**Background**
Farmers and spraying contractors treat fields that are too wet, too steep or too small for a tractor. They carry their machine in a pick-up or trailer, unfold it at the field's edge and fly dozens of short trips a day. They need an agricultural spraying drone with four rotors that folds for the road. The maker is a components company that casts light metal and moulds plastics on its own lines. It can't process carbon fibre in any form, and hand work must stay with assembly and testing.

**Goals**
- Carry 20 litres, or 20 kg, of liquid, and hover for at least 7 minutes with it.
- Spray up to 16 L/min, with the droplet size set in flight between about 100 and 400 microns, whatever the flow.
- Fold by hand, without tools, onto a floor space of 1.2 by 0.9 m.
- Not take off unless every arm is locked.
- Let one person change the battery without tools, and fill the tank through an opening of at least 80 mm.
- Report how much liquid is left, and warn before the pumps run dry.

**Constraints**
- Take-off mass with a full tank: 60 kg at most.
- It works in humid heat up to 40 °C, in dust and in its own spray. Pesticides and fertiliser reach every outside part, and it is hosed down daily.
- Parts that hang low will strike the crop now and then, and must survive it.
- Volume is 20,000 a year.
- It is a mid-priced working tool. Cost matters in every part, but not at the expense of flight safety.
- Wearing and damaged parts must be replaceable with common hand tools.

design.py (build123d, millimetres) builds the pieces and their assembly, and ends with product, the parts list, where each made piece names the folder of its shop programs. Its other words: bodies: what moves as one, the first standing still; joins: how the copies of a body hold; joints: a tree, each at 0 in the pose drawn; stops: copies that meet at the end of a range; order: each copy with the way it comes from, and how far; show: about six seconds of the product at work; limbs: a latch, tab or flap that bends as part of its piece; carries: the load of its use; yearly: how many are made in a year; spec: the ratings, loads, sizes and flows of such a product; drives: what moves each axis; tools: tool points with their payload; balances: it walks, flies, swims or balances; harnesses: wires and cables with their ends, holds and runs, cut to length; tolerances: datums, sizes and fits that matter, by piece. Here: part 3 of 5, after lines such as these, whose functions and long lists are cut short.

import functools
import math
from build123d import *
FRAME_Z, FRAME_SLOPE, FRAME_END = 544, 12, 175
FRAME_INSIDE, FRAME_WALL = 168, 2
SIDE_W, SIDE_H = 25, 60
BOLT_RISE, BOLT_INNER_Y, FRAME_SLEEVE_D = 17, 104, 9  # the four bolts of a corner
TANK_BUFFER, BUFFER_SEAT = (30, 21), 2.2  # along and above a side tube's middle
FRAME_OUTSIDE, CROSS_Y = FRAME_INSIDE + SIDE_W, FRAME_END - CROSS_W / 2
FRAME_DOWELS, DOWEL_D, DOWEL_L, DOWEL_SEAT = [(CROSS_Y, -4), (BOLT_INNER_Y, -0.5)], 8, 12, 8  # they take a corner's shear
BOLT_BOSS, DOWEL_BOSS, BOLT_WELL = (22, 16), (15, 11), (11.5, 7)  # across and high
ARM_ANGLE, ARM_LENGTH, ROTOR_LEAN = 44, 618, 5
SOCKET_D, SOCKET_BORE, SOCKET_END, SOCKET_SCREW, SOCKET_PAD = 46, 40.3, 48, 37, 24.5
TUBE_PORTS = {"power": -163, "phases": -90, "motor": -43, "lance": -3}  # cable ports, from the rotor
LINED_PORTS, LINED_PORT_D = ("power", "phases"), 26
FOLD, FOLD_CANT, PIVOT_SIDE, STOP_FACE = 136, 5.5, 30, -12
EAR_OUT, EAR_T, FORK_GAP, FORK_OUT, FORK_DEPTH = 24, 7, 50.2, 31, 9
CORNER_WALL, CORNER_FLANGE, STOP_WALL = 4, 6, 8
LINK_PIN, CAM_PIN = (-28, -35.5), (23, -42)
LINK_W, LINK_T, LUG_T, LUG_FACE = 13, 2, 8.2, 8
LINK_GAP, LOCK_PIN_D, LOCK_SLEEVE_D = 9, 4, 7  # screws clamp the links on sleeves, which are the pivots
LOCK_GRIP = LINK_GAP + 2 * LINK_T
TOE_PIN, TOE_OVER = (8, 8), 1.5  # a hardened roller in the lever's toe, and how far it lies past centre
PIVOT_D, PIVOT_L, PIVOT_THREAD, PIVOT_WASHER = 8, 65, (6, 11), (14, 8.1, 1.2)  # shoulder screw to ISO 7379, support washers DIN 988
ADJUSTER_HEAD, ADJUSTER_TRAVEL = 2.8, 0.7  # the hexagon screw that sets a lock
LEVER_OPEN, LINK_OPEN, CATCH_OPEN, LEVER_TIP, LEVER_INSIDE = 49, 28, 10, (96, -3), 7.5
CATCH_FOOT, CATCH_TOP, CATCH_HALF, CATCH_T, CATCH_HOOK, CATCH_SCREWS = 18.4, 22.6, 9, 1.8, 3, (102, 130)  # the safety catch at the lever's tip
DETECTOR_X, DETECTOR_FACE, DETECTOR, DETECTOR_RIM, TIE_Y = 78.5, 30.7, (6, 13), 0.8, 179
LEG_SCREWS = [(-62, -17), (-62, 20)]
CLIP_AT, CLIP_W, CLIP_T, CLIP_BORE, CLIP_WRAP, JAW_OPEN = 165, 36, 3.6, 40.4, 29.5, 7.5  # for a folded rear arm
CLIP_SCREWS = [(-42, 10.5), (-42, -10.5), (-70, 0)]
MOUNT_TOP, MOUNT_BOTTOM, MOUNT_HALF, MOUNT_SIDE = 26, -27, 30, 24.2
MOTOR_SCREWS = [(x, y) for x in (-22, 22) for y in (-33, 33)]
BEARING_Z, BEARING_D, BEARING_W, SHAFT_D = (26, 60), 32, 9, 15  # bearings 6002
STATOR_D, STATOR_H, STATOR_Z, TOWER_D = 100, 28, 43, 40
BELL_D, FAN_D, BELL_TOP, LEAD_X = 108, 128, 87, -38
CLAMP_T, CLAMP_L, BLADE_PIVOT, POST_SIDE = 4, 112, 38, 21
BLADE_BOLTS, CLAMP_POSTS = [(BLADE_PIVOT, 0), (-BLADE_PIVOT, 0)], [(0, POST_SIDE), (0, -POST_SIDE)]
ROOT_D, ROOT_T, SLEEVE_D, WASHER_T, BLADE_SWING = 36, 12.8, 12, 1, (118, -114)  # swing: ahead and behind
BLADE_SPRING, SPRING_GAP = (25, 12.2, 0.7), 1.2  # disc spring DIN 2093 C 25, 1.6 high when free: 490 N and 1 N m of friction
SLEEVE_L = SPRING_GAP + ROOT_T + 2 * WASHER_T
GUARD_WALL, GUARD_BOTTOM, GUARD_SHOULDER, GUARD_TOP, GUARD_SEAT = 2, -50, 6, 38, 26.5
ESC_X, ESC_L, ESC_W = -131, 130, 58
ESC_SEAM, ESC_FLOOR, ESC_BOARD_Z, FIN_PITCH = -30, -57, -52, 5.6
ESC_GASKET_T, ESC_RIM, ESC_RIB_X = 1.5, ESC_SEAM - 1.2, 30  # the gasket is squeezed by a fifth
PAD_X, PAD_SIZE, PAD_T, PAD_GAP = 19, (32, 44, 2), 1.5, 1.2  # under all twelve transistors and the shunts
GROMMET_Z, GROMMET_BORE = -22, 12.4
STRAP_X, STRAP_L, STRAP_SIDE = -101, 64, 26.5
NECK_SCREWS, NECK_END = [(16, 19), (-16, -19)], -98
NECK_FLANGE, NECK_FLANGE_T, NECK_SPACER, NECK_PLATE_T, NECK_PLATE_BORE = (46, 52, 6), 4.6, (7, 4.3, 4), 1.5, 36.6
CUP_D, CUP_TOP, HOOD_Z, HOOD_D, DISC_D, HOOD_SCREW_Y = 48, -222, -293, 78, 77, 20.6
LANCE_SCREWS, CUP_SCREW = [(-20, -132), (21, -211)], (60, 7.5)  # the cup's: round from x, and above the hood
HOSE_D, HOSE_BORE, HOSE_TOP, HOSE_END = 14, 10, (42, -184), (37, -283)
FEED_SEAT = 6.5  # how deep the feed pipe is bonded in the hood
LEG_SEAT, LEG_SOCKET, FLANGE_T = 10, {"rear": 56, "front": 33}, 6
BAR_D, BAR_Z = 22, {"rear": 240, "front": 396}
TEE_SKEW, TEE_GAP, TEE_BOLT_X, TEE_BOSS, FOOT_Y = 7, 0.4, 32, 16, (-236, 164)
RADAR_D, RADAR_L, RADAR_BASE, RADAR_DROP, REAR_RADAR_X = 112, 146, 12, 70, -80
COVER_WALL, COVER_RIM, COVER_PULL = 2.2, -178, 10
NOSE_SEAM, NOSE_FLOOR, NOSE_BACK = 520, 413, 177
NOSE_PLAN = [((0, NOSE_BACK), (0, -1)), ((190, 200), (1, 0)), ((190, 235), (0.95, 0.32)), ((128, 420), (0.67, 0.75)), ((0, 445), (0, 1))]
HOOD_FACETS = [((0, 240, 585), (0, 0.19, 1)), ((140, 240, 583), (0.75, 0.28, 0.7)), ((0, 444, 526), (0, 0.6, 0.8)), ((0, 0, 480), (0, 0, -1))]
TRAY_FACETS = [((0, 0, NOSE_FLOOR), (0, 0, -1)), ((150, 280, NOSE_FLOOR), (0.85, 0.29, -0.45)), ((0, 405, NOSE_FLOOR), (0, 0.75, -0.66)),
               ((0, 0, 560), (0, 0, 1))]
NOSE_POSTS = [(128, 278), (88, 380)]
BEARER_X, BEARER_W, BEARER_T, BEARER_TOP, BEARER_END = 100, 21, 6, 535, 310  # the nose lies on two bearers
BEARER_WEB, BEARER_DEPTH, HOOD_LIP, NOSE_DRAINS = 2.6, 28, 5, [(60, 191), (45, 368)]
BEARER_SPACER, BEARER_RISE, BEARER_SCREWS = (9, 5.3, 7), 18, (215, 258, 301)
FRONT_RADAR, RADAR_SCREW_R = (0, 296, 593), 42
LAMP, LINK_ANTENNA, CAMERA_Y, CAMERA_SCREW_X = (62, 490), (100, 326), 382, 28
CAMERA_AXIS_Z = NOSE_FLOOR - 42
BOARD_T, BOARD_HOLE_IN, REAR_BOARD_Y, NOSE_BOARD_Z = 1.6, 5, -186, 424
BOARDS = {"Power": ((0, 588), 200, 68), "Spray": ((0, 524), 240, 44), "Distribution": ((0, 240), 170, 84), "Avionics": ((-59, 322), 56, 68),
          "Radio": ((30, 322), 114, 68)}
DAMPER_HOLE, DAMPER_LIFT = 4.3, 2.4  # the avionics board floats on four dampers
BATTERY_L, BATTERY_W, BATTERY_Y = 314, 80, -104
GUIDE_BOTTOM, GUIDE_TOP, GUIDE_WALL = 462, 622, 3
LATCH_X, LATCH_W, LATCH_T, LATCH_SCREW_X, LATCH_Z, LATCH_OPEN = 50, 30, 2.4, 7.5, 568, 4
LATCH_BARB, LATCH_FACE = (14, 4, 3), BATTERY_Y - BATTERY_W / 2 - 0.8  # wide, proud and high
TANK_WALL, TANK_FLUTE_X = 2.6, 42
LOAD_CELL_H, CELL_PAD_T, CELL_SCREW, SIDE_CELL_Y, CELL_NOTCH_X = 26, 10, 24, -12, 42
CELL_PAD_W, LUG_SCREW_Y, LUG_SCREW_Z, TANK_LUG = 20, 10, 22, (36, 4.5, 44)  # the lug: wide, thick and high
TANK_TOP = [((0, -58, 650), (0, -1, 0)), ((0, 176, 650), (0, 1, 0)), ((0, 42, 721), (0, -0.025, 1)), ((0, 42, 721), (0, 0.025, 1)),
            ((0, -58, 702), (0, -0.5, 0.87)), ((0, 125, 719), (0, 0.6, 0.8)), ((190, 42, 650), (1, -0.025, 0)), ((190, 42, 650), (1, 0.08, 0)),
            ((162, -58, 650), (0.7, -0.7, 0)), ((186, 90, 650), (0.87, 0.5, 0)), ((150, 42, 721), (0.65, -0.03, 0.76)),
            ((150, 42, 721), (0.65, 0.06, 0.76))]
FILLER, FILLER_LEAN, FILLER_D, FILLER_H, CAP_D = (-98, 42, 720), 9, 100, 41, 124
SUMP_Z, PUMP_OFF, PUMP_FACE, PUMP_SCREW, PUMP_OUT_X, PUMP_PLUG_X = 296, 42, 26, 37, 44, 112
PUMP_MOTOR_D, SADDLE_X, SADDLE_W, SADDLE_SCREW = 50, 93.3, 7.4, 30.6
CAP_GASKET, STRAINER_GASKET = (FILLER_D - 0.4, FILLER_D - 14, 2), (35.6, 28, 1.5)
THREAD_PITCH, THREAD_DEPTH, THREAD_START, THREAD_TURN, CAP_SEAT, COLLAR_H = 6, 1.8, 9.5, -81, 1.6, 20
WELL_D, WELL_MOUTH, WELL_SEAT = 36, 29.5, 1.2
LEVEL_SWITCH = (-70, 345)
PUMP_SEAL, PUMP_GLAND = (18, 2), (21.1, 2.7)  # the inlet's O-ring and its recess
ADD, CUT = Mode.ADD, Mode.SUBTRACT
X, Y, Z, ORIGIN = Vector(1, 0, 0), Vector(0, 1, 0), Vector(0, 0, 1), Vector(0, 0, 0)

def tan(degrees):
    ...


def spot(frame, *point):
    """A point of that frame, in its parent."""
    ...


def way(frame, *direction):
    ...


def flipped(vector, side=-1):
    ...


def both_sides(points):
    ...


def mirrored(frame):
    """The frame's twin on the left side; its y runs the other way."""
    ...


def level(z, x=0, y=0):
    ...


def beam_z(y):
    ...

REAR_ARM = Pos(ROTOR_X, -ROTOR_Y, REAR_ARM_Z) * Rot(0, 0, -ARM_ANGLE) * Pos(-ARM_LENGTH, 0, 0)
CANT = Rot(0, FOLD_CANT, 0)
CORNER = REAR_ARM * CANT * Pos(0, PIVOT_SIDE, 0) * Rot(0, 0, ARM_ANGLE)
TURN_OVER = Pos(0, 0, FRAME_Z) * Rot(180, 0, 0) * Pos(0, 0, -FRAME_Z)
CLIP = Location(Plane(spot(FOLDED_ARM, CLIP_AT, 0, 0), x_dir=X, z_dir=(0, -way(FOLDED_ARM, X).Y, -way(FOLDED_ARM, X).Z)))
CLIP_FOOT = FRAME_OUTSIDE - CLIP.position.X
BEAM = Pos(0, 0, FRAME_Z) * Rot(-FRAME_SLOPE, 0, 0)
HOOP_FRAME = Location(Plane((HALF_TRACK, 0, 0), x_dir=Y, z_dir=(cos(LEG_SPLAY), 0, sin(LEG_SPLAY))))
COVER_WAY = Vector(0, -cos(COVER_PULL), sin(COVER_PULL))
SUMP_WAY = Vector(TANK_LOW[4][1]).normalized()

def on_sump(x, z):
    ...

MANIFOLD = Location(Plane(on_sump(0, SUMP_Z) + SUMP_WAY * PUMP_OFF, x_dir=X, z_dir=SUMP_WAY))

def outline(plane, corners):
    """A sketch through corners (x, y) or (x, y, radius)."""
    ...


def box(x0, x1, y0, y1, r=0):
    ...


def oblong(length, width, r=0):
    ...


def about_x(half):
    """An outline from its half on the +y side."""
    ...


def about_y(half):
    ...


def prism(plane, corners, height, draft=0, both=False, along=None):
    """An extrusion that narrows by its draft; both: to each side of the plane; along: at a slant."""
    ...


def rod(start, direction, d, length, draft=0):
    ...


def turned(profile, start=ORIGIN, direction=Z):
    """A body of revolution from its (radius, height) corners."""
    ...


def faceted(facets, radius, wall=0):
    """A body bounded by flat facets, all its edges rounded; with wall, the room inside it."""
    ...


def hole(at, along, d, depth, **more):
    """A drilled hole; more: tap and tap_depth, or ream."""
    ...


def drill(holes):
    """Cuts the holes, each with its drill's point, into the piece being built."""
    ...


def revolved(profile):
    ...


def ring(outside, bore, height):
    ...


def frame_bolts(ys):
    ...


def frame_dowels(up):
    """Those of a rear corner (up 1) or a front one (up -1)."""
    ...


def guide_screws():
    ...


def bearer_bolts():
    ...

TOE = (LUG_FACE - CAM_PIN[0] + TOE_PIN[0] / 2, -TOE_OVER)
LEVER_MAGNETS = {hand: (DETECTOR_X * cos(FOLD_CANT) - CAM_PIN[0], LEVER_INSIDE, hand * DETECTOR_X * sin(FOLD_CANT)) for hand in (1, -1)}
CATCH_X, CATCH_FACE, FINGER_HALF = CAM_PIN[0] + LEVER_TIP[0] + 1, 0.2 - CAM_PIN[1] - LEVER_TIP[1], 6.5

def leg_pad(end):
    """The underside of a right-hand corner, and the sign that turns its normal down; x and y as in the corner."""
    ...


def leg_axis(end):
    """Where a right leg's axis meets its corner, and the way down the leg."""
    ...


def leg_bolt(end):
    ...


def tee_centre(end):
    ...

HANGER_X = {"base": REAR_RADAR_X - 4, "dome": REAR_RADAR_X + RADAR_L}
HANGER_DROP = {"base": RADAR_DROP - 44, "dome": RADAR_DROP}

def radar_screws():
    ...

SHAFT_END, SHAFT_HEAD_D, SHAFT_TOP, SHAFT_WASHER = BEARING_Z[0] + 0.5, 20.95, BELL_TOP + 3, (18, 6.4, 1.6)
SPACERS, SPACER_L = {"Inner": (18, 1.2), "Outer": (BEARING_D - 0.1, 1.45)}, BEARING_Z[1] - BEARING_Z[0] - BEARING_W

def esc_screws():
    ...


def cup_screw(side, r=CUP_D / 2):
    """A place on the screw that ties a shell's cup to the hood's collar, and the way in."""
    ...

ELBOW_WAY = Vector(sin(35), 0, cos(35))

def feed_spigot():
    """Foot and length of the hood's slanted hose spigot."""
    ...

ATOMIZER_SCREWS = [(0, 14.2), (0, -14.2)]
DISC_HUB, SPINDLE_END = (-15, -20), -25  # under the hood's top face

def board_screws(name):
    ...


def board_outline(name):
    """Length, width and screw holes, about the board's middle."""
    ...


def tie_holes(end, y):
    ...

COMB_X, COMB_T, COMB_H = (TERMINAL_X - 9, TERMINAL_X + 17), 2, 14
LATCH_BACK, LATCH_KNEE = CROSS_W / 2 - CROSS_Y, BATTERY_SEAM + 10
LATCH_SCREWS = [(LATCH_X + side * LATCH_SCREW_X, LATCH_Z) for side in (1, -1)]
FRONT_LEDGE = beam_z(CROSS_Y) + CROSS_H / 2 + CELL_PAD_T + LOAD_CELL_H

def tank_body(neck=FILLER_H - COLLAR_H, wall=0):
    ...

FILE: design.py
TANK_HOLES = [hole(on_sump(0, SUMP_Z), -SUMP_WAY, 24, 4), hole(on_sump(*LEVEL_SWITCH), -SUMP_WAY, 12, 4)]


def neck_thread(d, mouth):
    """One turn of moulded buttress thread under a neck's mouth."""
    r, z = d / 2, mouth - THREAD_START
    section = outline(Plane.XZ, [(r - 0.5, z - 0.3), (r + THREAD_DEPTH, z), (r + THREAD_DEPTH, z + 1.2), (r - 0.5, z + 2.7)])
    return Solid.sweep(section, Edge.make_helix(THREAD_PITCH, THREAD_PITCH * 0.95, r, (0, 0, z)), is_frenet=True).rotate(Axis.Z, THREAD_TURN)


def cap_lugs(d, gasket, width=8):
    """A cap's thread is four lugs, each formed through a window outside the gasket"""
    r, lugs, windows = d / 2 + 0.3, [], []
    for angle in range(-45, 270, 90):
        seat = Rot(0, 0, angle) * level(THREAD_PITCH * (angle - THREAD_TURN - math.degrees(width / d)) / 360 - THREAD_START - gasket - 0.25)
        lugs.append(prism(seat, box(r + 0.1, r + 2.8, -width / 2, width / 2), -2.5, 2))
        windows.append(prism(seat, box(r, r + 2.2, -width / 2 - 0.1, width / 2 + 0.1), 22, -0.6))
    return lugs, windows


def make_tank():
    with BuildPart() as tank:
        add(tank_body())
        add(tank_body(FILLER_H, TANK_WALL), mode=CUT)
        drill(TANK_HOLES)
    return tank.part


def collar_bore():
    r = FILLER_D / 2 - TANK_WALL
    return turned([(0, -COLLAR_H - 3), (r - 2, -COLLAR_H - 3), (r - 1.9, 1 - COLLAR_H), (r - 0.7, 4 - COLLAR_H), (r - 0.4, 0), (0, 0)])


def make_filler_collar():
    """The threaded mouth, spin-welded on the tank's neck"""
    r, spigot = FILLER_D / 2, FILLER_D / 2 - TANK_WALL - 0.2
    with BuildPart() as collar:
        revolve(outline(Plane.XZ, [(0, -COLLAR_H - 3), (spigot, -COLLAR_H - 3), (spigot, -COLLAR_H), (r, -COLLAR_H), (r, 0), (0, 0)]), Axis.Z)
        add(neck_thread(FILLER_D, 0))
        add(collar_bore(), mode=CUT)
    return collar.part


def make_filler_cap():
    """From the gasket's face: a threaded skirt, a wide ribbed grip and the vent's hole."""
    r, bore, (lugs, windows) = CAP_D / 2, FILLER_D / 2 + THREAD_DEPTH + 0.3, cap_lugs(FILLER_D, CAP_SEAT)
    with BuildPart() as cap:
        revolve(outline(Plane.XZ, [(5, 0), (41.6, 0), (41.7, -3), (43.2, -3), (CAP_GASKET[1] / 2 + 0.9, -2.4), (CAP_GASKET[1] / 2 + 0.95, 0),
                                   (bore, 0), (bore + 0.23, -24), (bore + 3, -24), (bore + 3.4, 0), (r - 2.9, 0), (r - 2.5, -13), (r, -13),
                                   (r - 0.5, 3, 2), (5.05, 3)]), Axis.Z)
        with PolarLocations(0, 12):
            add(prism(level(-13), box(r - 2, r + 1.8, -4, 4, 1), 14, 2))
            add(prism(level(2.5), box(22, r - 4, -1.1, 1.1), 4.5, 3))
        add(lugs)
        add(windows, mode=CUT)
    return cap.part


def make_cap_gasket():
    return ring(*CAP_GASKET)


def make_vent_valve():
    return revolved([(3, -3), (4.5, -3), (5.7, 0), (5.25, 0), (5.25, 3), (11, 3), (10, 9, 2), (3, 9)])


def manifold_bores():
    r, depth = PUMP_GLAND[0] / 2, PUMP_GLAND[1]
    port = [(0, 0), (r + 0.3, 0), (r, 0.3), (r, depth), (9.1, depth), (8.95, 16), (0, 16)]
    return [turned([(0, -PUMP_OFF), (12.3, -PUMP_OFF), (12, -16), (14, -16), (14.45, WELL_MOUTH), (0, WELL_MOUTH)]),
            *[turned(port, (side * PUMP_FACE, 0, 0), X * -side) for side in (1, -1)]]


MANIFOLD_HOLES = [hole((side * PUMP_FACE, y, 0), X * -side, 4.5, 8) for side in (1, -1) for y in (PUMP_SCREW, -PUMP_SCREW)]


def make_manifold(raw=False):
    """Welded to the sump: a strainer well, and a flange for each pump."""
    flange = about_x([(PUMP_SCREW + 7, 5, 4), (0, 17, 20), (-PUMP_SCREW - 7, 5, 4)])
    with BuildPart() as manifold:
        revolve(outline(Plane.XZ, [(0, -PUMP_OFF), (19, -PUMP_OFF), (19, 3 - PUMP_OFF), (15.5, 5 - PUMP_OFF), (15.5, -20), (WELL_D / 2, -18),
                                   (WELL_D / 2, WELL_MOUTH), (0, WELL_MOUTH)]), Axis.Z)
        add(neck_thread(WELL_D, WELL_MOUTH))
        add(rod((-PUMP_FACE, 0, 0), X, 25, 2 * PUMP_FACE))
        for side in (1, -1):
            blade = prism(Plane.XZ, box(*sorted((side * (PUMP_FACE - 5), side * 40)), -25, 25), 50, 0.6, both=True)
            add(blade & prism(Plane.YZ.offset(side * PUMP_FACE), flange, -side * 6))
        add(manifold_bores(), mode=CUT)
        if not raw:
            drill(MANIFOLD_HOLES)
    return manifold.part


def make_strainer():
    with BuildPart() as strainer:
        revolve(outline(Plane.XZ, [(12.6, -16), (13.8, -16), (14.3, -15), (14.3, -12.5), (13.6, -12), (13.6, WELL_MOUTH + 1),
                                   (12.6, WELL_MOUTH + 1)]), Axis.Z)
        with PolarLocations(13, 8):
            Box(4, 6, 22, mode=CUT)
    return strainer.part


def make_strainer_cap():
    bore, (lugs, windows) = WELL_D / 2 + THREAD_DEPTH + 0.3, cap_lugs(WELL_D, WELL_SEAT)
    with BuildPart() as cap:
        revolve(outline(Plane.XZ, [(0, 0), (bore, 0), (bore + 0.15, -14), (bore + 2.9, -14), (bore + 2.6, 3, 1), (0, 3)]), Axis.Z)
        add([prism(level(2.5), oblong(34, 3, 1), 8, 2), *lugs])
        add(windows, mode=CUT)
    return cap.part


def make_strainer_gasket():
    return ring(*STRAINER_GASKET)


def make_pump_seal():
    bore, cord = PUMP_SEAL
    with BuildPart() as seal:
        Torus((bore + cord) / 2, cord / 2)
    return seal.part


PUMP_UP = way(MANIFOLD.inverse(), Z)


def make_pump():
    """The right-hand pump, in the manifold's frame: inlet, volute with its outlet, magnet cup, motor and socket."""
    with BuildPart() as pump:
        add(turned([(0, PUMP_FACE - 7), (8.95, PUMP_FACE - 7), (8.95, PUMP_FACE), (27, PUMP_FACE, 4), (31, 34, 3), (31, 58, 2), (27, 60), (27, 72),
                    (30, 73), (30, 80), (PUMP_MOTOR_D / 2, 82), (PUMP_MOTOR_D / 2, 128),
                    (29, 130), (29, 158, 6), (0, 158)], direction=X))
        add(prism(Plane.YZ.offset(PUMP_FACE), oblong(2 * PUMP_SCREW + 12, 12, 5), 4))
        add(turned([(0, 20), (8, 20), (8, 36), (11, 36, 1), (11, 52, 1), (0, 52)], (PUMP_OUT_X, 0, 0), PUMP_UP))
        add(turned([(0, 15), (15, 15), (13, 42), (8, 52), (0, 52)], (PUMP_PLUG_X, 0, 0), PUMP_UP))
        add(turned([(0, 10), (7, 10), (7, 36), (26, 36), (26, 52), (10.05, 52), (10.05, 78), (0, 78)], direction=X), mode=CUT)
        add(rod((PUMP_OUT_X, 0, 0), PUMP_UP, 8, 53), mode=CUT)
        add([rod((PUMP_FACE, y, 0), X, 4.4, 4) for y in (PUMP_SCREW, -PUMP_SCREW)], mode=CUT)
    return pump.part


SADDLE_HOLES = [hole((x, 0, 0), -Y, 2.3, 12) for x in (-SADDLE_SCREW, SADDLE_SCREW)]


def make_pump_saddle(raw=False):
    """Welded to the sump under a pump's motor: a cradle and a foot on a web, and two screw bosses."""
    r, half, end = PUMP_MOTOR_D / 2, SADDLE_W / 2, SADDLE_SCREW + 3
    with BuildPart() as saddle:
        add(prism(Plane.XY, about_y([(15, 1 - PUMP_OFF), (end - 1, -13), (end - 1, -1)]), 1.75, 0.6, both=True))
        add(turned([(0, -half), (r + 3, -half), (r + 3.05, 0), (r + 3, half), (0, half)]))
        add([rod((x, 2, 0), -Y, 6.2, 15) for x in (-SADDLE_SCREW, SADDLE_SCREW)])
        add([prism(Plane.XY, corners, half, 0.6, both=True) for corners in (box(-16, 16, -PUMP_OFF, 3 - PUMP_OFF), box(-1.2, 1.2, 1 - PUMP_OFF, -r))])
        add(turned([(0, -5), (r + 0.06, -5), (r, 0), (r + 0.06, 5), (0, 5)]), mode=CUT)
        add(prism(Plane.XY, box(-50, 50, -50, 0), 5, 0.6, both=True), mode=Mode.INTERSECT)
        if not raw:
            drill(SADDLE_HOLES)
    return saddle.part


def make_pump_strap():
    r, half = PUMP_MOTOR_D / 2, SADDLE_W / 2
    with BuildPart() as strap:
        add(turned([(0, -half), (r - 1, -half), (r + 2.4, 0.6 - half), (r + 2.4, half - 0.6), (r - 1, half), (0, half)], direction=X))
        add(prism(Plane.XY, oblong(SADDLE_W, 2 * SADDLE_SCREW + 7, 3), 3, 2))
        split(bisect_by=Plane.XY, keep=Keep.TOP)
        add(rod((-10, 0, 0), X, PUMP_MOTOR_D, 20), mode=CUT)
        add([rod((0, y, 0), Z, 3.3, 3, 1) for y in (-SADDLE_SCREW, SADDLE_SCREW)], mode=CUT)
    return strap.part


def make_impeller():
    with BuildPart() as impeller:
        revolve(outline(Plane.XZ, [(0, 48), (24, 48), (24, 51.9), (10, 51.9), (10, 77.9), (0, 77.9)]), Axis.Z)
        with BuildSketch(level(36.2)):
            with PolarLocations(15, 6):
                Rectangle(15, 2, rotation=25)
        extrude(amount=12)
    return impeller.part


def make_level_switch():
    return revolved([(0, -30), (5, -30, 2), (5, -6), (6.7, -TANK_WALL - 0.5), (6.7, -TANK_WALL - 0.1), (6.2, -TANK_WALL - 0.1), (6.2, 0), (10, 0),
                     (10, 4), (5, 5), (5, 10), (0, 10)])


def make_load_cell():
    with BuildPart() as cell:
        add(prism(Plane.XY, oblong(2 * CELL_SCREW + 12, 20, 3), 4))
        add(prism(Plane.XY, oblong(36, 20, 2), LOAD_CELL_H))
        add(prism(Plane.XZ, box(-12, 12, 8, 18, 4.5), 11, both=True), mode=CUT)
        add([rod((x, 0, 0), Z, 4.5, 4) for x in (-CELL_SCREW, CELL_SCREW)], mode=CUT)
        add([rod((x, -CELL_PAD_W / 2, LUG_SCREW_Z), Y, 5, CELL_PAD_W) for x in (-LUG_SCREW_Y, LUG_SCREW_Y)], mode=CUT)
    return cell.part


LUG_PLANE = Plane(Pos(FRAME_INSIDE + (SIDE_W + CELL_PAD_W) / 2, 0, 0) * BEAM * Pos(0, SIDE_CELL_Y, SIDE_H / 2 + LUG_SCREW_Z)
                  * Location(Plane.YZ))


def make_tank_lug():
    """Welded to the tank's right side by two ribs, and screwed to the live end of the load cell"""
    (wide, thick, high), (point, normal) = TANK_LUG, TANK_TOP[6]
    with BuildPart() as lug:
        add(prism(LUG_PLANE.offset(thick), box(-wide / 2, wide / 2, -8, high - 8, 5), -thick, 1))
        add([prism(LUG_PLANE.offset(1), box(2 - wide / 2, wide / 2 - 2, z - 2, z + 2, 1), -5, 1) for z in (20, 30)])
        split(bisect_by=Plane(point, z_dir=normal), keep=Keep.TOP)
        add([LUG_PLANE * rod((y, 0, 0), Z, 5.5, thick, -1) for y in (-LUG_SCREW_Y, LUG_SCREW_Y)], mode=CUT)
    return lug.part


CELL_PAD_HOLES = [hole((x, 0, CELL_PAD_T), -Z, 4.5, CELL_PAD_T + 1) for x in (-CELL_SCREW, CELL_SCREW)]


def make_cell_pad():
    with BuildPart() as pad:
        add(prism(Plane.XY, oblong(2 * CELL_SCREW + 14, CELL_PAD_W), CELL_PAD_T))
        drill(CELL_PAD_HOLES)
    return pad.part


# ---------------------------------------------------------------- nose

NOSE_DRAFT = 0.02

@functools.cache
def nose_body(up, wall=0):
    """The hood's body (up 1) or the tray's (up -1); both run past the seam."""
    sides = [((*point, NOSE_SEAM), (*normal, up * NOSE_DRAFT)) for point, normal in NOSE_PLAN]
    body = faceted(sides + (HOOD_FACETS if up > 0 else TRAY_FACETS), 10, wall)
    if up > 0:
        body += turned([(0, -40), (RADAR_D / 2 + 10 - wall, -40), (RADAR_D / 2 + 3 - wall, -wall, 3.5 - wall), (0, -wall)], FRONT_RADAR)
    return body.solid()


def nose_windows(up):
    """The rear corners are cut away for the frame's necks and the legs."""
    if up > 0:
        window = prism(level(NOSE_SEAM - 1), box(162, 260, 100, 262, 4), 27, 2)
        notches = ((CELL_NOTCH_X, 27), (BEARER_X, 13.5), (-BEARER_X, 13.5))  # for the load cell's lead and the bearers' spacers
        return [window, window.mirror(Plane.YZ), *[prism(level(NOSE_SEAM - 1, x, NOSE_BACK), oblong(12, 12), high, 2) for x, high in notches]]
    window = prism(level(NOSE_SEAM + 1), box(150, 260, 100, 268, 6), -150, 1)
    return [window, window.mirror(Plane.YZ)]


def hood_mouth():
    return nose_body(1, -0.3) & prism(level(NOSE_SEAM), box(-250, 250, 100, 500), -HOOD_LIP - 1)


def hood_lip():
    """It hangs over the tray's rim, and sheds what runs down the hood."""
    band = nose_body(1, -COVER_WALL) & prism(level(NOSE_SEAM - HOOD_LIP), box(-250, 250, 270, 500), HOOD_LIP + COVER_WALL, 2)
    return band - nose_body(1, COVER_WALL / 2) - hood_mouth()


def make_nose_hood():
    with BuildPart() as hood:
        add(nose_body(1))
        add(nose_body(1, COVER_WALL), mode=CUT)
        for x, y in both_sides(NOSE_POSTS):
            add(rod((x, y, NOSE_SEAM), Z, 6, 80, -0.5) & nose_body(1, COVER_WALL / 2))
            add(rod((x, y, NOSE_SEAM), Z, 2.3, 24, 0.3), mode=CUT)
        split(bisect_by=level(NOSE_SEAM), keep=Keep.TOP)
        add(hood_lip())
        add(nose_windows(1), mode=CUT)
        with Locations(FRONT_RADAR):
            Cylinder(12, 6, mode=CUT)
            with Locations(*radar_screws()):
                Cylinder(2.2, 6, mode=CUT)
    return hood.part


def lamp_frame(side):
    x, z = LAMP
    return Location(Plane((side * x, NOSE_PLAN[-1][0][1] - (NOSE_SEAM - z) * NOSE_DRAFT, z), x_dir=X, z_dir=(0, 1, -NOSE_DRAFT)))


def nose_tray_holes():
    lamps = [hole(lamp_frame(side).position, way(lamp_frame(side), -Z), 12.2, 4) for side in (1, -1)]
    spacers = [hole((x, NOSE_BACK, bearer_bolts()[0]), Y, BEARER_SPACER[0] + 0.5, 4) for x in (-BEARER_X, BEARER_X)]
    return lamps + spacers + tie_holes("front", NOSE_BACK)


def nose_bosses():
    return [p for name in ("Distribution", "Avionics", "Radio") for p in board_screws(name)]


def nose_wells():
    return [rod((x, y, NOSE_SEAM - 2.5), -Z, 7, 115, -0.8) for x, y in both_sides(NOSE_POSTS)]


def make_nose_tray(raw=False):
    with BuildPart() as tray:
        add(nose_body(-1))
        add(nose_body(-1, COVER_WALL), mode=CUT)
        split(bisect_by=level(NOSE_SEAM), keep=Keep.BOTTOM)
        for x, y in both_sides(NOSE_POSTS):
            add(rod((x, y, NOSE_SEAM), -Z, 10.6, 115, -0.8) & nose_body(-1, COVER_WALL / 2))
            add(rod((x, y, NOSE_SEAM), -Z, 3.2, 3), mode=CUT)
        for x, y in nose_bosses():
            add(rod((x, y, NOSE_BOARD_Z), -Z, 6.2, NOSE_BOARD_Z - NOSE_FLOOR - 1, -1))
            add(rod((x, y, NOSE_BOARD_Z), -Z, 2.3, 9, 0.3), mode=CUT)
        add(nose_wells() + nose_windows(-1), mode=CUT)
        floor_holes = [(0, CAMERA_Y, 16), *both_sides([(*LINK_ANTENNA, 12.2), (CAMERA_SCREW_X, CAMERA_Y, 3.3), *[(*p, 4) for p in NOSE_DRAINS],
                                                       *[(BEARER_X, y, 4.6) for y in BEARER_SCREWS]])]
        add([rod((x, y, NOSE_FLOOR), Z, d, COVER_WALL) for x, y, d in floor_holes], mode=CUT)
        if not raw:
            drill(nose_tray_holes())
    return tray.part


BEARER_Y, BEARER_Z, BEARER_WAY = FRAME_END + BEARER_SPACER[2], NOSE_FLOOR + COVER_WALL, Vector(0, 1, 1).normalized()
BEARER_BACK = [(BEARER_Y, BEARER_TOP), (BEARER_Y, BEARER_Z + 7), (BEARER_Y + 7, BEARER_Z), (BEARER_END, BEARER_Z)]
BEARER_HOLES = [*[hole((0, BEARER_Y, z), Y, 5.5, BEARER_T + 1) for z in bearer_bolts()],
                *[hole((0, y, BEARER_Z), Z, 3.3, BEARER_T + 3, tap=4, tap_depth=BEARER_T + 1.5) for y in BEARER_SCREWS]]


def make_nose_bearer(raw=False):
    """A channel round the corner: its two webs keep the nose's nodding well above the rotors' speed."""
    y, z, plane = BEARER_Y + BEARER_T, BEARER_Z + BEARER_T, Plane((0, BEARER_Y, BEARER_Z), x_dir=X, z_dir=BEARER_WAY)
    webs = [(BEARER_END, z + 2), (BEARER_Y + BEARER_DEPTH, BEARER_Z + BEARER_DEPTH + 6, 20), (BEARER_Y + BEARER_DEPTH, bearer_bolts()[0], 20),
            (y + 4, BEARER_TOP)]
    with BuildPart() as bearer:
        add(prism(Plane.YZ, BEARER_BACK + webs, BEARER_W, both=True) & prism(plane, oblong(BEARER_W + 2, 240), 110, 1))
        add(prism(Plane.YZ, [(y, 600), (y, z, 6), (400, z)], BEARER_W, both=True) & prism(plane, oblong(BEARER_W - 2 * BEARER_WEB - 4, 240), 110, -1),
            mode=CUT)
        if not raw:
            drill(BEARER_HOLES)
    return bearer.part


def make_board_damper():
    """A soft grommet with a groove for the board; its sleeve takes the screw's load."""
    low, high, groove = DAMPER_LIFT, DAMPER_LIFT + BOARD_T, DAMPER_HOLE / 2
    return revolved([(1.5, 0), (3.4, 0, 0.8), (3.4, low), (groove, low), (groove, high), (3.4, high), (2.8, high + low), (1.5, high + low)])


def make_lamp():
    with BuildPart() as lamp:
        add(prism(Plane.XY, oblong(52, 26, 12), 7, 8))
        add([turned([(0, 6), (8, 6), (7, 9, 1.5), (0, 10)], (x, 0, 0)) for x in (-12, 12)])
        add(rod(ORIGIN, -Z, 12, 11))
    return lamp.part


def make_link_antenna():
    return revolved([(0, -11), (6, -11), (6, 0), (8, 0), (8, 8), (4.8, 14), (4.2, 96, 3), (0, 96)])


def make_camera_bracket():
    """Two stereo pairs in a bar, and the tilt motor's cheeks"""
    drop = CAMERA_AXIS_Z - NOSE_FLOOR
    with BuildPart() as bracket:
        add(prism(Plane.XY, oblong(124, 30, 8), -18, 3))
        add(rod(ORIGIN, Z, 14, 5))
        for side in (1, -1):
            add(prism(Plane.YZ.offset(side * 18.1), box(-11, 11, drop - 11, -10, 8), side * 10))
            add([rod((side * 46, 10, -9), Y, 11, 7), rod((side * 46, 0, -17), -Z, 11, 3)])
            add(rod((side * CAMERA_SCREW_X, 0, 0), -Z, 3, 8), mode=CUT)
        add(rod((-24, 0, drop), X, 8.1, 48), mode=CUT)
    return bracket.part


def make_camera_head():
    with BuildPart() as head:
        add(turned([(0, -23.9), (4, -23.9), (4, -18), (17, -18, 4), (17, 18, 4), (4, 18), (4, 23.9), (0, 23.9)], direction=X))
        add(turned([(0, 10), (10, 10), (10, 22, 1), (7, 22), (6, 20.5), (0, 21)], direction=Y))
    return head.part


# ---------------------------------------------------------------- standard parts

SCREW_HEADS = {"ISO7380": {3: (5.7, 1.65, 2), 4: (7.6, 2.2, 2.5), 5: (9.5, 2.75, 3), 6: (10.5, 3.3, 4), 8: (14, 4.4, 5)},
               "TAPPING": {2.9: (5.5, 2.4, 0), 4.2: (8, 3.4, 0)},
               "ISO4762": {6: (10, 6, 5)},
               "ISO4017": {4: (7, ADJUSTER_HEAD, 0)}}
NUTS = {"ISO10511 M4": (4, 7, 3.2, 5), "ISO7040 M5": (5, 8, 4.7, 6.2), "ISO7040 M6": (6, 10, 5.2, 7),
        "ISO4035 M12x1": (12, 18, 6, 6), "DIN1587 M5": (5, 8, 4, 10)}


def make_screw(name):
    standard, size = name.split()
    d, length = map(float, size.lstrip("M").split("x"))
    across, high, key = SCREW_HEADS[standard][d]
    tip = [(0.3, -length), (d / 2, 0.8 * d - length)] if standard == "TAPPING" else [(0.4 * d, -length), (d / 2, 0.1 * d - length)]
    head = {"ISO4017": [], "ISO4762": [(across / 2, 0), (across / 2, high, 0.6)]}.get(
        standard, [(across / 2, 0), (across / 2, 0.35 * high), (0.32 * across, high)])
    with BuildPart() as screw:
        revolve(outline(Plane.XZ, [(0, -length), *tip, (d / 2, 0), *head, (0, high)]), Axis.Z)
        if standard == "ISO4017":
            with BuildSketch():
                RegularPolygon(across / 2, 6, major_radius=False)
            extrude(amount=high)
        else:
            with BuildSketch(level(high)):
                if key:
                    RegularPolygon(key / 2, 6, major_radius=False)
                else:
                    Rectangle(0.5 * across, 0.13 * across)
                    Rectangle(0.13 * across, 0.5 * across)
            extrude(amount=-0.6 * high, mode=CUT)
    return screw.part


def make_nut(name):
    d, flats, hexagon, high = NUTS[name]
    domed = name.startswith("DIN1587")
    with BuildPart() as nut:
        with BuildSketch():
            RegularPolygon(flats / 2, 6, major_radius=False)
        extrude(amount=hexagon)
        add(turned([(0, 0), (0.47 * flats, 0), (0.47 * flats, high, 3.6 if domed else 1), (0, high)]))
        add(rod(ORIGIN, Z, d, 6 if domed else high), mode=CUT)
    return nut.part


def make_lock_detector():
    """Its rim seats on the catch; its barrel lines the hole in the tube"""
    r, length = DETECTOR[0] / 2, DETECTOR[1]
    return revolved([(0, -DETECTOR_RIM), (r + 1, -DETECTOR_RIM), (r + 1, 0), (r, 0), (r, length, 0.5), (0, length)])


def make_pin(d, length):
    return revolved([(0, 0), (d / 2, 0, 0.5), (d / 2, length, 0.5), (0, length)])


# ---------------------------------------------------------------- where each copy stands, and the order of assembly

PLACES, BODIES, JOINS, JOINTS, STOPS, LIMBS, DRIVES, ORDER = {}, {"frame": []}, [], [], [], [], [], []
SMALL, MEDIUM, LONG = "TAPPING 2.9x9.5", "TAPPING 2.9x13", "TAPPING 2.9x16"
TAPPING, SHORT_TAPPING, LONG_TAPPING = "TAPPING 4.2x13", "TAPPING 4.2x9.5", "TAPPING 4.2x22"
FASTENERS = {SMALL: "Shell screw", MEDIUM: "Boss screw", LONG: "Controller screw", TAPPING: "Bracket screw", SHORT_TAPPING: "Tube screw",
             LONG_TAPPING: "Load cell screw", "TAPPING 2.9x6.5": "Cup screw",
             "ISO4017 M4x10": "Lock adjuster", "ISO7380 M3x8": "Screw M3x8", "ISO7380 M4x6": "Screw M4x6", "ISO7380 M4x8": "Screw M4x8",
             "ISO7380 M4x10": "Screw M4x10", "ISO7380 M4x16": "Pump bolt", "ISO7380 M4x20": "Lock screw",
             "ISO7380 M5x12": "Fitting screw", "ISO7380 M5x30": "Bearer bolt",
             "ISO7380 M5x40": "Leg bolt",
             "ISO7380 M6x14": "Motor screw", "ISO7380 M6x35": "Blade bolt", "ISO7380 M6x40": "Frame bolt", "ISO4762 M6x50": "End bolt",
             "ISO10511 M4": "Locknut M4", "ISO7040 M5": "Locknut M5", "ISO7040 M6": "Locknut M6",
             "ISO4035 M12x1": "Panel nut", "DIN1587 M5": "Disc nut"}


def xyz(*vector):
    return [round(v, 4) for v in Vector(*vector)]


def place(name, frame, body="frame"):
    PLACES.setdefault(name, []).append(frame)
    copy = f"{name}-{len(PLACES[name])}"
    BODIES.setdefault(body, []).append(copy)
    return copy


def step(steps, copies, side, travel):
    steps.append({"put": copies, "from": xyz(side), "travel": travel} if steps else {"put": copies})


def fit(steps, name, frame=Location(), side=Z, travel=60, body="frame"):
    """Places a copy, which comes from that side of its own frame."""
    copy = place(name, frame, body)
    step(steps, [copy], way(frame, side), travel)
    return copy


def fasten(steps, kind, frame, at, out, body="frame"):
    """A screw or nut that bears at that point of the frame, and comes from out."""
    travel = float(kind.rpartition("x")[2]) + 2 if kind not in NUTS else 14
    return fit(steps, FASTENERS[kind], frame * Location(Plane(Vector(at), z_dir=out)), Z, travel, body)


def bring(steps, name, group, side, travel):
    steps.append({"group": name, "steps": group})
    steps.append({"put": ["@" + name], "from": xyz(side), "travel": travel})


def hinge(name, on, frame, **more):
    JOINTS.append({"name": name, "type": "hinge", "on": on, "moves": name, "at": xyz(frame.position), "axis": xyz(way(frame, Z)), **more})


def stop(joint, at, *between):
    STOPS.append({"joint": joint, "at": at, "between": list(between)})


class Arm:
    """The frames of one arm. hand: 1 on the right, -1 on the left; blades: where its two blades point, from the arm."""

    def __init__(self, end, hand, blades):
        self.end, self.hand, self.blades, self.rear = end, hand, blades, end == "rear"
        self.side = "right" if hand > 0 else "left"
        self.name = f"{end} {self.side}"
        self.up = 1 if self.rear else -1
        self.turns = -hand * self.up  # 1: anticlockwise from above
        self.root, self.corner, self.fold = self.here(REAR_ARM), self.here(CORNER), self.here(REAR_ARM * CANT)
        self.tip = self.root * Pos(ARM_LENGTH, 0, 0) * Rot((0 if self.rear else 180) + self.turns * ROTOR_LEAN, 0, 0)
        self.lock = self.fold * Rot(0 if hand > 0 else 180, 0, 0)  # y toward the pivot
        self.saddle = self.root * Rot(0 if hand > 0 else 180, 0, 0)  # likewise, along the tube
        self.copies = {}

    def here(self, frame):
        frame = frame if self.rear else TURN_OVER * frame
        return frame if self.hand > 0 else mirrored(frame)


ARMS = [Arm("front", 1, (-20, 160)), Arm("front", -1, (-27, 163)), Arm("rear", -1, (-77, 89)), Arm("rear", 1, (9, 177))]
HOME = Location()


def build_frame():
    fit(ORDER, "Rear cross tube", Pos(0, -CROSS_Y, beam_z(-CROSS_Y)))
    fit(ORDER, "Side tube right", Pos(FRAME_INSIDE + SIDE_W / 2, 0, 0) * BEAM, X)
    fit(ORDER, "Front cross tube", Pos(0, CROSS_Y, beam_z(CROSS_Y)), -X)
    fit(ORDER, "Side tube left", Pos(-FRAME_INSIDE - SIDE_W / 2, 0, 0) * BEAM, -X)
    for arm in ARMS:
        out, bolts = X * arm.hand, frame_bolts((-arm.up * CROSS_Y, -arm.up * BOLT_INNER_Y))
        for y, z in bolts:
            fit(ORDER, "Frame sleeve", Location(Plane((arm.hand * (FRAME_INSIDE + FRAME_WALL), y, z), z_dir=out)), Z, 25)
        pinned = []
        arm.copies["corner"] = fit(pinned, f"Corner {arm.side}", arm.corner)
        for y, z in frame_dowels(arm.up):
            seat = Location(Plane((arm.hand * (FRAME_OUTSIDE + DOWEL_SEAT), y, z), z_dir=-out))
            JOINS.append([fit(pinned, "Frame dowel", seat, Z, 15), arm.copies["corner"], "press"])
        bring(ORDER, arm.name + " corner", pinned, out, 60)
        for y, z in bolts:
            if abs(y) == BOLT_INNER_Y:
                fasten(ORDER, "ISO7380 M6x40", HOME, (arm.hand * (FRAME_OUTSIDE + CORNER_FLANGE), y, z), out)
                fasten(ORDER, "ISO7040 M6", HOME, (arm.hand * FRAME_INSIDE, y, z), -out)
            else:
                fasten(ORDER, "ISO4762 M6x50", HOME, (arm.hand * (FRAME_OUTSIDE + BOLT_WELL[1]), y, z), out)
        if arm.rear:
            build_clip(arm)
    for hand, side in ((1, "right"), (-1, "left")):
        fit(ORDER, f"Battery guide {side}", HOME, X * -hand)
        for y, z in guide_screws():
            fasten(ORDER, SHORT_TAPPING, HOME, (hand * (FRAME_INSIDE - GUIDE_WALL), y, z), X * -hand)
        buffer = BEAM * Location(Plane((hand * FRAME_INSIDE, *TANK_BUFFER), z_dir=X * -hand))
        fit(ORDER, "Tank buffer", buffer, Z, 20)
        fasten(ORDER, SMALL, buffer, Z * BUFFER_SEAT, Z)
    latch, root = fit(ORDER, "Battery latch", HOME, Y, 20), LATCH_Z + 9
    for x, z in LATCH_SCREWS:
        fasten(ORDER, SHORT_TAPPING, HOME, (x, LATCH_BACK + LATCH_T, z), Y)
    LIMBS.append({"name": "battery latch", "of": latch, "box": [[LATCH_X - LATCH_W, -FRAME_END, root], [LATCH_X + LATCH_W, BATTERY_Y, 670]],
                  "at": xyz(LATCH_X, LATCH_FACE - LATCH_T / 2, root), "axis": [1, 0, 0], "range": [0, LATCH_OPEN]})


def build_clip(arm):
    """The canted pivot would swing a folded rear arm out again; it lays a front arm against its stop."""
    frame = arm.here(CLIP) * Rot(0 if arm.hand > 0 else 180, 0, 0)
    clip = fit(ORDER, "Arm clip", frame, X, 30)
    for p in CLIP_SCREWS:
        fasten(ORDER, SHORT_TAPPING, frame, (CLIP_FOOT + CLIP_T - abs(p[1]) * tan(0.3), *p), X)
    for joint, side in zip(jaws(arm), (1, -1)):
        low, high = sorted((side * 6, side * 32))
        LIMBS.append({"name": joint, "of": clip, "box": [[-23.5, low, -CLIP_W], [28, high, CLIP_W]], "at": xyz(spot(frame, -21, side * 6, 0)),
                      "axis": xyz(way(frame, Z * side)), "range": [0, JAW_OPEN]})


def jaws(arm):
    return {f"{arm.name} jaw {k}": JAW_OPEN for k in (1, 2)}


def build_hoop(hand):
    """The fittings go on the hoop first, as its legs aren't parallel."""
    steps, across = [], flipped(way(HOOP_FRAME, Z), hand)
    hoop = fit(steps, "Landing hoop", HOOP_FRAME if hand > 0 else mirrored(HOOP_FRAME) * Rot(180, 0, 0))
    arms = [arm for arm in ARMS if arm.hand == hand]
    for arm in arms:
        fit(steps, f"Leg fitting {arm.name}", HOME, -flipped(leg_axis(arm.end)[1], hand))
        r, bolt = 16.5 - (LEG_SOCKET[arm.end] - 5) * tan(0.8), flipped(leg_bolt(arm.end), hand)
        fasten(steps, "ISO7380 M5x40", HOME, bolt + across * r, across)
        fasten(steps, "ISO7040 M5", HOME, bolt - across * r, -across)
    bring(ORDER, f"{arms[0].side} hoop", steps, -Z, 80)
    for arm in arms:
        pad, side = leg_pad(arm.end)
        for p in LEG_SCREWS:
            fasten(ORDER, "ISO7380 M5x12", HOME, flipped(pad.from_local_coords((*p, side * FLANGE_T)), hand), flipped(pad.z_dir * side, hand))
    return hoop


REAR_BAR = Pos(0, tee_centre("rear").Y, BAR_Z["rear"])
REAR_RADAR = REAR_BAR * Pos(REAR_RADAR_X, 0, -RADAR_DROP) * Location(Plane.YZ)


def build_crossbar(end):
    steps, centre, up = [], tee_centre(end), -leg_axis(end)[1]
    bar = fit(steps, f"Crossbar {end}", Pos(0, centre.Y, centre.Z))
    if end == "rear":
        for name, x in HANGER_X.items():
            fit(steps, f"Radar hanger {name}", REAR_BAR * Location(Plane.YZ.offset(x)), Z * math.copysign(1, x), 140)
            fasten(steps, SHORT_TAPPING, REAR_BAR, (x + 7, 0, 15.05), Z)
        step(steps, [place("Rear radar base", REAR_RADAR), place("Rear radar dome", REAR_RADAR)], -Z, 120)
        fasten(steps, "ISO7380 M4x10", REAR_RADAR, (0, RADAR_DROP - HANGER_DROP["base"], -4), -Z)
        fasten(steps, "ISO7380 M4x10", REAR_RADAR, (0, 0, RADAR_L + 4), Z)
    tees = {hand: Location(Plane(flipped(centre, hand), x_dir=X * -hand, z_dir=(X * -hand).cross(flipped(up, hand)))) for hand in (1, -1)}
    halves = {hand: [("Tee clamp A", Z), ("Tee clamp B", -Z)][::hand] for hand in (1, -1)}
    for hand in (1, -1):
        fit(ORDER, halves[hand][0][0], tees[hand], halves[hand][0][1], 30)
    toward = way(tees[1], -Z)
    bring(ORDER, "rear radar", steps, toward, 150) if end == "rear" else step(ORDER, [bar], toward, 60)
    for hand in (1, -1):
        fit(ORDER, halves[hand][1][0], tees[hand], halves[hand][1][1], 30)
        for x in (0, TEE_BOLT_X):
            fasten(ORDER, "ISO7380 M5x40", tees[hand], (x, 0, hand * TEE_BOSS), Z * hand)
            fasten(ORDER, "ISO7040 M5", tees[hand], (x, 0, -hand * TEE_BOSS), Z * -hand)


def build_motor(arm):
    steps, lid, tip, fixed, rotor = [], [], arm.tip, arm.name + " arm", arm.name + " rotor"
    base, inners = fit(steps, "Motor base", tip, body=fixed), []
    for z in BEARING_Z[::-1]:
        outer, inner = place("Bearing outer ring", tip * Pos(0, 0, z), fixed), place("Bearing inner ring", tip * Pos(0, 0, z), rotor)
        step(steps, [outer, inner], way(tip, -Z), 50)
        JOINS.append([outer, base, "press"])
        inners.append(inner)
        if z == BEARING_Z[1]:
            fit(steps, "Inner spacer", tip * Pos(0, 0, z - SPACER_L), -Z, 50, rotor)
            fit(steps, "Outer spacer", tip * Pos(0, 0, z - SPACER_L), -Z, 50, fixed)
    stator = fit(steps, "Stator", tip, Z, 45, fixed)
    bell, shaft, magnets = fit(lid, "Motor bell", tip * arm.spin, body=rotor), fit(lid, "Motor shaft", tip, Z, 70, rotor), fit(lid, "Magnet ring",
            tip, -Z, 60, rotor)
    bring(steps, rotor, lid, way(tip, Z), 70)
    end = tip * Pos(0, 0, BEARING_Z[0] - SHAFT_WASHER[2])
    fit(steps, "Shaft washer", end, -Z, 10, rotor)
    fasten(steps, "ISO7380 M6x14", end, ORIGIN, -Z, rotor)
    JOINS.extend([[stator, base, "glue"], [magnets, bell, "glue"], [shaft, bell, "press"], *[[inner, shaft, "press"] for inner in inners]])
    DRIVES.append({"joint": rotor, "by": [stator, magnets], "rated": 8, "peak": 16, "speed": 18480})  # 59 rpm/V on 52.2 V, without load
    arm.copies["stator"] = stator
    return steps


def build_controller(arm, steps):
    tip, body, tub = arm.tip, arm.name + " arm", []
    tray = arm.copies["tray"] = fit(steps, "Controller tray", tip, -Z, 40, body)
    for port in LINED_PORTS:
        arm.copies[port] = fit(steps, "Port grommet", tip * Pos(TUBE_PORTS[port], 0, GROMMET_Z), -Z, 40, body)
        JOINS.append([arm.copies[port], tray, "press"])
    fit(steps, "Controller strap", tip, Z, 40, body)
    for side in (1, -1):
        fasten(steps, MEDIUM, tip, (STRAP_X, side * (STRAP_SIDE - 0.5), 3), Z, body)
    housing = fit(tub, "Controller housing", tip, body=body)
    JOINS.append([fit(tub, "Thermal pad", tip * Pos(ESC_X + PAD_X, 0, ESC_BOARD_Z - (PAD_GAP + PAD_T) / 2), Z, 40, body), housing, "glue"])
    arm.copies["controller"] = fit(tub, "Controller board", tip * Pos(ESC_X, 0, ESC_BOARD_Z), Z, 40, body)
    fit(tub, "Controller gasket", tip * Pos(ESC_X, 0, (ESC_SEAM + ESC_RIM + ESC_GASKET_T) / 2), Z, 20, body)
    bring(steps, arm.name + " controller", tub, way(tip, -Z), 40)
    for p in esc_screws():
        fasten(steps, LONG, tip, (*p, ESC_FLOOR), -Z, body)


def build_lance(arm, steps):
    tip, body, spinner, head = arm.tip, arm.name + " arm", arm.side + " disc", []
    seat = tip * Pos(0, 0, HOOD_Z)
    hood = fit(head, "Atomizer hood", tip, body=body)
    JOINS.append([fit(head, "Feed cover", tip, -Z, 20, body), hood, "weld"])
    motor, shaft = place("Atomizer motor", seat, body), place("Atomizer shaft", seat, spinner)
    step(head, [motor, shaft], way(tip, Z), 40)
    for p in ATOMIZER_SCREWS:
        fasten(head, "ISO7380 M3x8", seat, (*p, -3), -Z, body)
    pipe = fit(head, "Feed pipe", tip * Location(Plane(feed_spigot()[0] - ELBOW_WAY * FEED_SEAT, z_dir=ELBOW_WAY)), Z, 20, body)
    fit(steps, "Lance shell", tip, -Y, 50, body)
    valve = fit(steps, "Spray valve", tip, Y, 50, body)
    bring(steps, arm.side + " atomizer", head, way(tip, Y), 80)
    fit(steps, "Lance cover", tip, Y, 50, body)
    for x, z in LANCE_SCREWS:
        fasten(steps, MEDIUM, tip, (x, 3, z), Y, body)
    for side in (1, -1):
        fasten(steps, MEDIUM, seat, (0, side * HOOD_SCREW_Y, -3), -Z, body)
        fasten(steps, "TAPPING 2.9x6.5", tip, cup_screw(side)[0], -cup_screw(side)[1], body)
    fit(steps, "Atomizer disc", seat, -Z, 30, spinner)
    fasten(steps, "DIN1587 M5", seat, (0, 0, DISC_HUB[1]), -Z, spinner)
    hose = place("Green hose", tip, body)
    steps.append({"put": [hose], "in_place": "threaded"})  # it is bent and pushed over its two spigots
    for (x, z), along in ((HOSE_TOP, -Z), (HOSE_END, ELBOW_WAY)):
        clamp = place("Ear clamp", tip * Location(Plane(Vector(x, 0, z) + along * 2, x_dir=Y, z_dir=along)), body)
        steps.append({"put": [clamp], "along": hose})
        JOINS.append([clamp, hose, "crimp"])
    JOINS.extend([[pipe, hood, "glue"], [hose, pipe, "press"], [hose, valve, "press"]])
    hinge(spinner, body, seat)
    DRIVES.append({"joint": spinner, "by": [motor, shaft], "rated": 0.06, "peak": 0.15, "speed": 84000})
    arm.copies.update(valve=valve, atomizer=motor)


def build_arm(arm):
    steps, tip, body = [], arm.tip, arm.name + " arm"
    arm.spin = Rot(0, 0, sum(arm.blades) / 2 - 90)
    tube = fit(steps, "Arm tube CCW" if arm.turns > 0 else "Arm tube CW", tip, body=body)
    root = fit(steps, f"Arm root {arm.side}", arm.root, -X, 60, body)
    pivot = arm.lock * Pos(0, PIVOT_SIDE, 0)
    for side in (1, -1):
        fasten(steps, "ISO7380 M4x6", arm.root, (SOCKET_SCREW, 0, side * SOCKET_PAD), Z * side, body)
        JOINS.append([fit(steps, "Pivot bush", pivot * Location(Plane(Z * (side * EAR_OUT), z_dir=Z * side)), Z, 15, body), root, "press"])
    catch = fit(steps, "Lock catch", arm.saddle, -Y, 20, body)
    for x in CATCH_SCREWS:
        fasten(steps, SMALL, arm.saddle, (x, -CATCH_TOP, 0), -Y, body)
    detector = fit(steps, "Lock detector", arm.saddle * Location(Plane((DETECTOR_X, -DETECTOR_FACE, 0), z_dir=Y)), -Z, 15, body)
    head = arm.lock * Location(Plane((LUG_FACE - ADJUSTER_HEAD, CAM_PIN[1], 0), x_dir=Y, z_dir=X))  # it turns freely between the links
    adjuster = fit(steps, "Lock adjuster", head, Z, 12, body)
    mount = fit(steps, "Motor mount", tip, X, 70, body)
    JOINS.extend([[tube, root, "glue"], [tube, mount, "glue"], [detector, catch, "press"]])
    bring(steps, arm.name + " motor", build_motor(arm), way(tip, Z), 40)
    for p in MOTOR_SCREWS:
        fasten(steps, "ISO7380 M6x14", tip, (*p, MOUNT_TOP - 4), -Z, body)
    build_controller(arm, steps)
    if arm.rear:
        fit(steps, "Lance neck", tip, -Z, 30, body)
        plate = tip * Pos(0, 0, MOUNT_BOTTOM - NECK_SPACER[2] - NECK_PLATE_T)
        for p in NECK_SCREWS:
            fit(steps, "Neck spacer", plate * Pos(*p, NECK_PLATE_T), -Z, 10, body)
        fit(steps, "Neck plate", plate, -Z, 75, body)
        for p in NECK_SCREWS:
            fasten(steps, "ISO7380 M4x10", plate, p, -Z, body)
    for name, side in (("Motor guard A", 1), ("Motor guard B", -1)):
        fit(steps, name, tip, Y * side, 70, body)
        fasten(steps, "ISO7380 M4x8", tip, (0, side * GUARD_SEAT, 0), Y * side, body)
    if arm.rear:
        build_lance(arm, steps)
    bring(ORDER, body, steps, way(arm.fold, X), 80)
    top = Z * (arm.up * arm.hand)
    cheek, shim = FORK_OUT + 0.08, PIVOT_WASHER[2]
    fit(ORDER, "Pivot washer", pivot * Location(Plane(top * cheek, z_dir=top)), Z, 10)
    fit(ORDER, "Pivot bolt", pivot * Location(Plane(top * (cheek + shim), z_dir=top)), Z, 80)
    fit(ORDER, "Pivot washer", pivot * Location(Plane(top * (cheek + 2 * shim - PIVOT_L), z_dir=-top)), Z, 15)
    fasten(ORDER, "ISO7040 M6", pivot, top * (cheek + shim - PIVOT_L), -top)  # it seats on the shoulder, and doesn't pinch the fork
    arm.copies.update(tube=tube, root=root, adjuster=adjuster, catch=catch, detector=detector)


def build_lock(arm):
    link, lever, corner, root = arm.name + " link", arm.name + " lever", arm.copies["corner"], arm.copies["root"]
    anchor = arm.lock * Pos(*LINK_PIN) * Rot(0, 0, math.degrees(math.atan2(CAM_PIN[1] - LINK_PIN[1], CAM_PIN[0] - LINK_PIN[0])))
    cam, catch, steps = arm.lock * Pos(*CAM_PIN), arm.copies["catch"], []
    handle = fit(steps, "Lock lever", cam, body=lever)
    roller = fit(steps, "Toe roller", cam * Pos(*TOE, -TOE_PIN[1] / 2), Z, 12, lever)
    magnet = fit(steps, "Lock magnet", cam * Location(Plane(LEVER_MAGNETS[arm.hand], z_dir=Y).offset(-2.2)), Z, 10, lever)
    JOINS.extend([[roller, handle, "glue"], [magnet, handle, "glue"]])
    fit(steps, "Lock sleeve", cam * Pos(0, 0, -LINK_GAP / 2), Z, 16, link)
    plates = [fit(steps, "Lock link", anchor * Pos(0, 0, side * (LINK_GAP + LINK_T) / 2 - LINK_T / 2), Z * side, 16, link) for side in (1, -1)]
    def bolt(to, pivot):
        free = Z * (arm.up * arm.hand)  # a leg fitting covers the corner's other side
        fasten(to, "ISO7380 M4x20", pivot, free * (LOCK_GRIP / 2), free, link)
        fasten(to, "ISO10511 M4", pivot, free * (-LOCK_GRIP / 2), -free, link)

    bolt(steps, cam)
    fit(ORDER, "Lock sleeve", anchor * Pos(0, 0, -LINK_GAP / 2), Z, 10, link)
    ORDER.extend([{"group": arm.name + " lock", "steps": steps},
                  {"put": [f"@{arm.name} lock"], "path": [xyz(way(arm.lock, 0, -20, 0)), xyz(way(arm.lock, 40, -40, 0))]}])
    bolt(ORDER, anchor)
    off, aside = way(arm.lock, 0, 0, -9 * arm.up * arm.hand), way(arm.lock, 40, -70, 0)
    ORDER[-1] = {"put": ORDER[-1]["put"], "path": [xyz(off), xyz(aside)]}  # the nut comes in between the corner's ears, past the nose
    LIMBS.append({"name": arm.name + " catch", "of": catch, "box": [[CATCH_X - 6, -60, -CATCH_HALF], [CATCH_X + 4, -CATCH_TOP - 1, CATCH_HALF]],
                  "at": xyz(spot(arm.saddle, CATCH_X + 1, -CATCH_TOP - 1, 0)), "axis": xyz(way(arm.saddle, Z)), "range": [0, CATCH_OPEN]})
    released = {arm.name + " catch": CATCH_OPEN}
    hinge(link, "frame", anchor * Rot(180, 0, 0), range=[0, LINK_OPEN], after=released | {lever: LEVER_OPEN}, holds_by="hand")
    hinge(lever, link, cam * Rot(180, 0, 0), range=[0, LEVER_OPEN], after=released, holds_by=[handle, catch])
    hinge(arm.name + " arm", "frame", arm.lock * Pos(0, PIVOT_SIDE, 0), range=[0, FOLD], after=released | folding_pose(arm),
          holds_by=[roller, arm.copies["adjuster"]])
    stop(link, 0, plates[0], corner)
    stop(link, LINK_OPEN, plates[0], corner)
    stop(lever, 0, handle, catch)
    stop(lever, LEVER_OPEN, handle, plates[0])
    stop(arm.name + " arm", 0, root, corner)
    stop(arm.name + " arm", FOLD, root, corner)


def blade_lag(arm):
    """How far the first blade stands off its clamp's line; the second stands as far the other way."""
    return (arm.blades[0] - arm.blades[1] + 180) / 2


def stowed(arm):
    """The lock open, and both blades laid along the tube."""
    return {arm.name + " lever": LEVER_OPEN, arm.name + " link": LINK_OPEN, arm.name + " rotor": 180 - sum(arm.blades) / 2 + 2 * arm.up * arm.hand,
            arm.name + " blade 1": 87 - blade_lag(arm), arm.name + " blade 2": blade_lag(arm) - 87}


def folding_pose(arm):
    """A rear arm folds over the front arm of its side, which goes first."""
    front = next(a for a in ARMS if a.hand == arm.hand and not a.rear)
    return {**stowed(front), front.name + " arm": FOLD, **stowed(arm), **jaws(arm)} if arm.rear else stowed(arm)

def build_propeller(arm):
    """It is stacked upside down on its two bolts, and goes on the motor as one, with two screws through its posts."""
    hub, rotor, low, steps = arm.tip * arm.spin, arm.name + " rotor", BELL_TOP + CLAMP_T, []
    top = low + SLEEVE_L
    hinge(rotor, arm.name + " arm", arm.tip * Pos(0, 0, STATOR_Z))
    plate = fit(steps, "Clamp plate", hub * Pos(0, 0, top), body=rotor)
    posts = [fit(steps, "Clamp post", hub * Pos(*p, low), -Z, 10, rotor) for p in CLAMP_POSTS]
    JOINS.extend([post, plate, "press"] for post in posts)
    for k, lag in enumerate((blade_lag(arm), -blade_lag(arm))):
        name, pivot = f"{arm.name} blade {k + 1}", hub * Rot(0, 0, 180 * k) * Pos(BLADE_PIVOT, 0, low)
        middle = pivot * Pos(0, 0, SPRING_GAP + WASHER_T + ROOT_T / 2)
        fasten(steps, "ISO7380 M6x35", pivot, Z * (SLEEVE_L + CLAMP_T), Z, rotor)
        fit(steps, "Blade sleeve", pivot, -Z, 35, rotor)
        washer = fit(steps, "Blade washer", middle * Pos(0, 0, ROOT_T / 2), -Z, 35, rotor)
        shots, sense = [], "CCW" if arm.turns > 0 else "CW"
        core, blade = (fit(shots, f"{shot} {sense}", middle * Rot(0, 0, lag), body=name) for shot in ("Blade core", "Blade"))
        JOINS.append([blade, core, "overmould"])
        bring(steps, name, shots, way(hub, -Z), 35)
        fit(steps, "Blade washer", pivot * Pos(0, 0, SPRING_GAP), -Z, 20, rotor)
        fit(steps, "Blade spring", pivot, -Z, 20, rotor)
        least, most = sorted(arm.turns * swing - lag for swing in BLADE_SWING)
        hinge(name, rotor, middle, range=[least, most], holds_by=[washer, blade])
        stop(name, most, blade, posts[k])
        stop(name, least, blade, posts[1 - k])
    fit(steps, "Clamp plate", hub * Pos(0, 0, BELL_TOP), -Z, 20, rotor)
    for p in BLADE_BOLTS:
        fasten(steps, "ISO7040 M6", hub, (*p, BELL_TOP), -Z, rotor)
    bring(ORDER, arm.name + " propeller", steps, way(hub, Z), 30)
    for p in CLAMP_POSTS:
        fasten(ORDER, "ISO7380 M6x35", hub, (*p, top + CLAMP_T), Z, rotor)


def board_frame(name):
    (a, b), _, _ = BOARDS[name]
    if name in ("Power", "Spray"):
        return Pos(a, REAR_BOARD_Y, b) * Location(Plane.XZ)
    return Pos(a, b, NOSE_BOARD_Z + DAMPER_LIFT * (name == "Avionics"))


def build_board(steps, name):
    frame = board_frame(name)
    board = fit(steps, name + " board", frame, way(frame.inverse(), COVER_WAY) if name == "Spray" else Z, 130)
    screw, seat = SMALL, BOARD_T
    if name == "Power":
        screw, seat = MEDIUM, BOARD_T + COMB_T
        for turn in (0, 180):
            fit(steps, "Terminal comb", frame * Pos(0, 0, BOARD_T) * Rot(0, 0, turn), Z, 30)
    for p in board_outline(name)[2]:
        fasten(steps, screw, frame, (*p, seat), Z)
    return board


def build_avionics(steps):
    frame, floating, holes = board_frame("Avionics"), [], board_outline("Avionics")[2]
    board = fit(floating, "Avionics board", frame)
    for p in holes:
        JOINS.append([fit(floating, "Board damper", frame * Pos(*p, -DAMPER_LIFT), -Z, 10), board, "snap"])
    bring(steps, "avionics", floating, Z, 130)
    for p in holes:
        fasten(steps, MEDIUM, frame, (*p, BOARD_T + DAMPER_LIFT), Z)


LOAD_CELLS = [*[Pos(side * (FRAME_INSIDE + SIDE_W / 2), 0, 0) * BEAM * Pos(0, SIDE_CELL_Y, SIDE_H / 2) * Rot(0, 0, 90) for side in (1, -1)],
              Pos(0, CROSS_Y, FRONT_LEDGE - LOAD_CELL_H)]
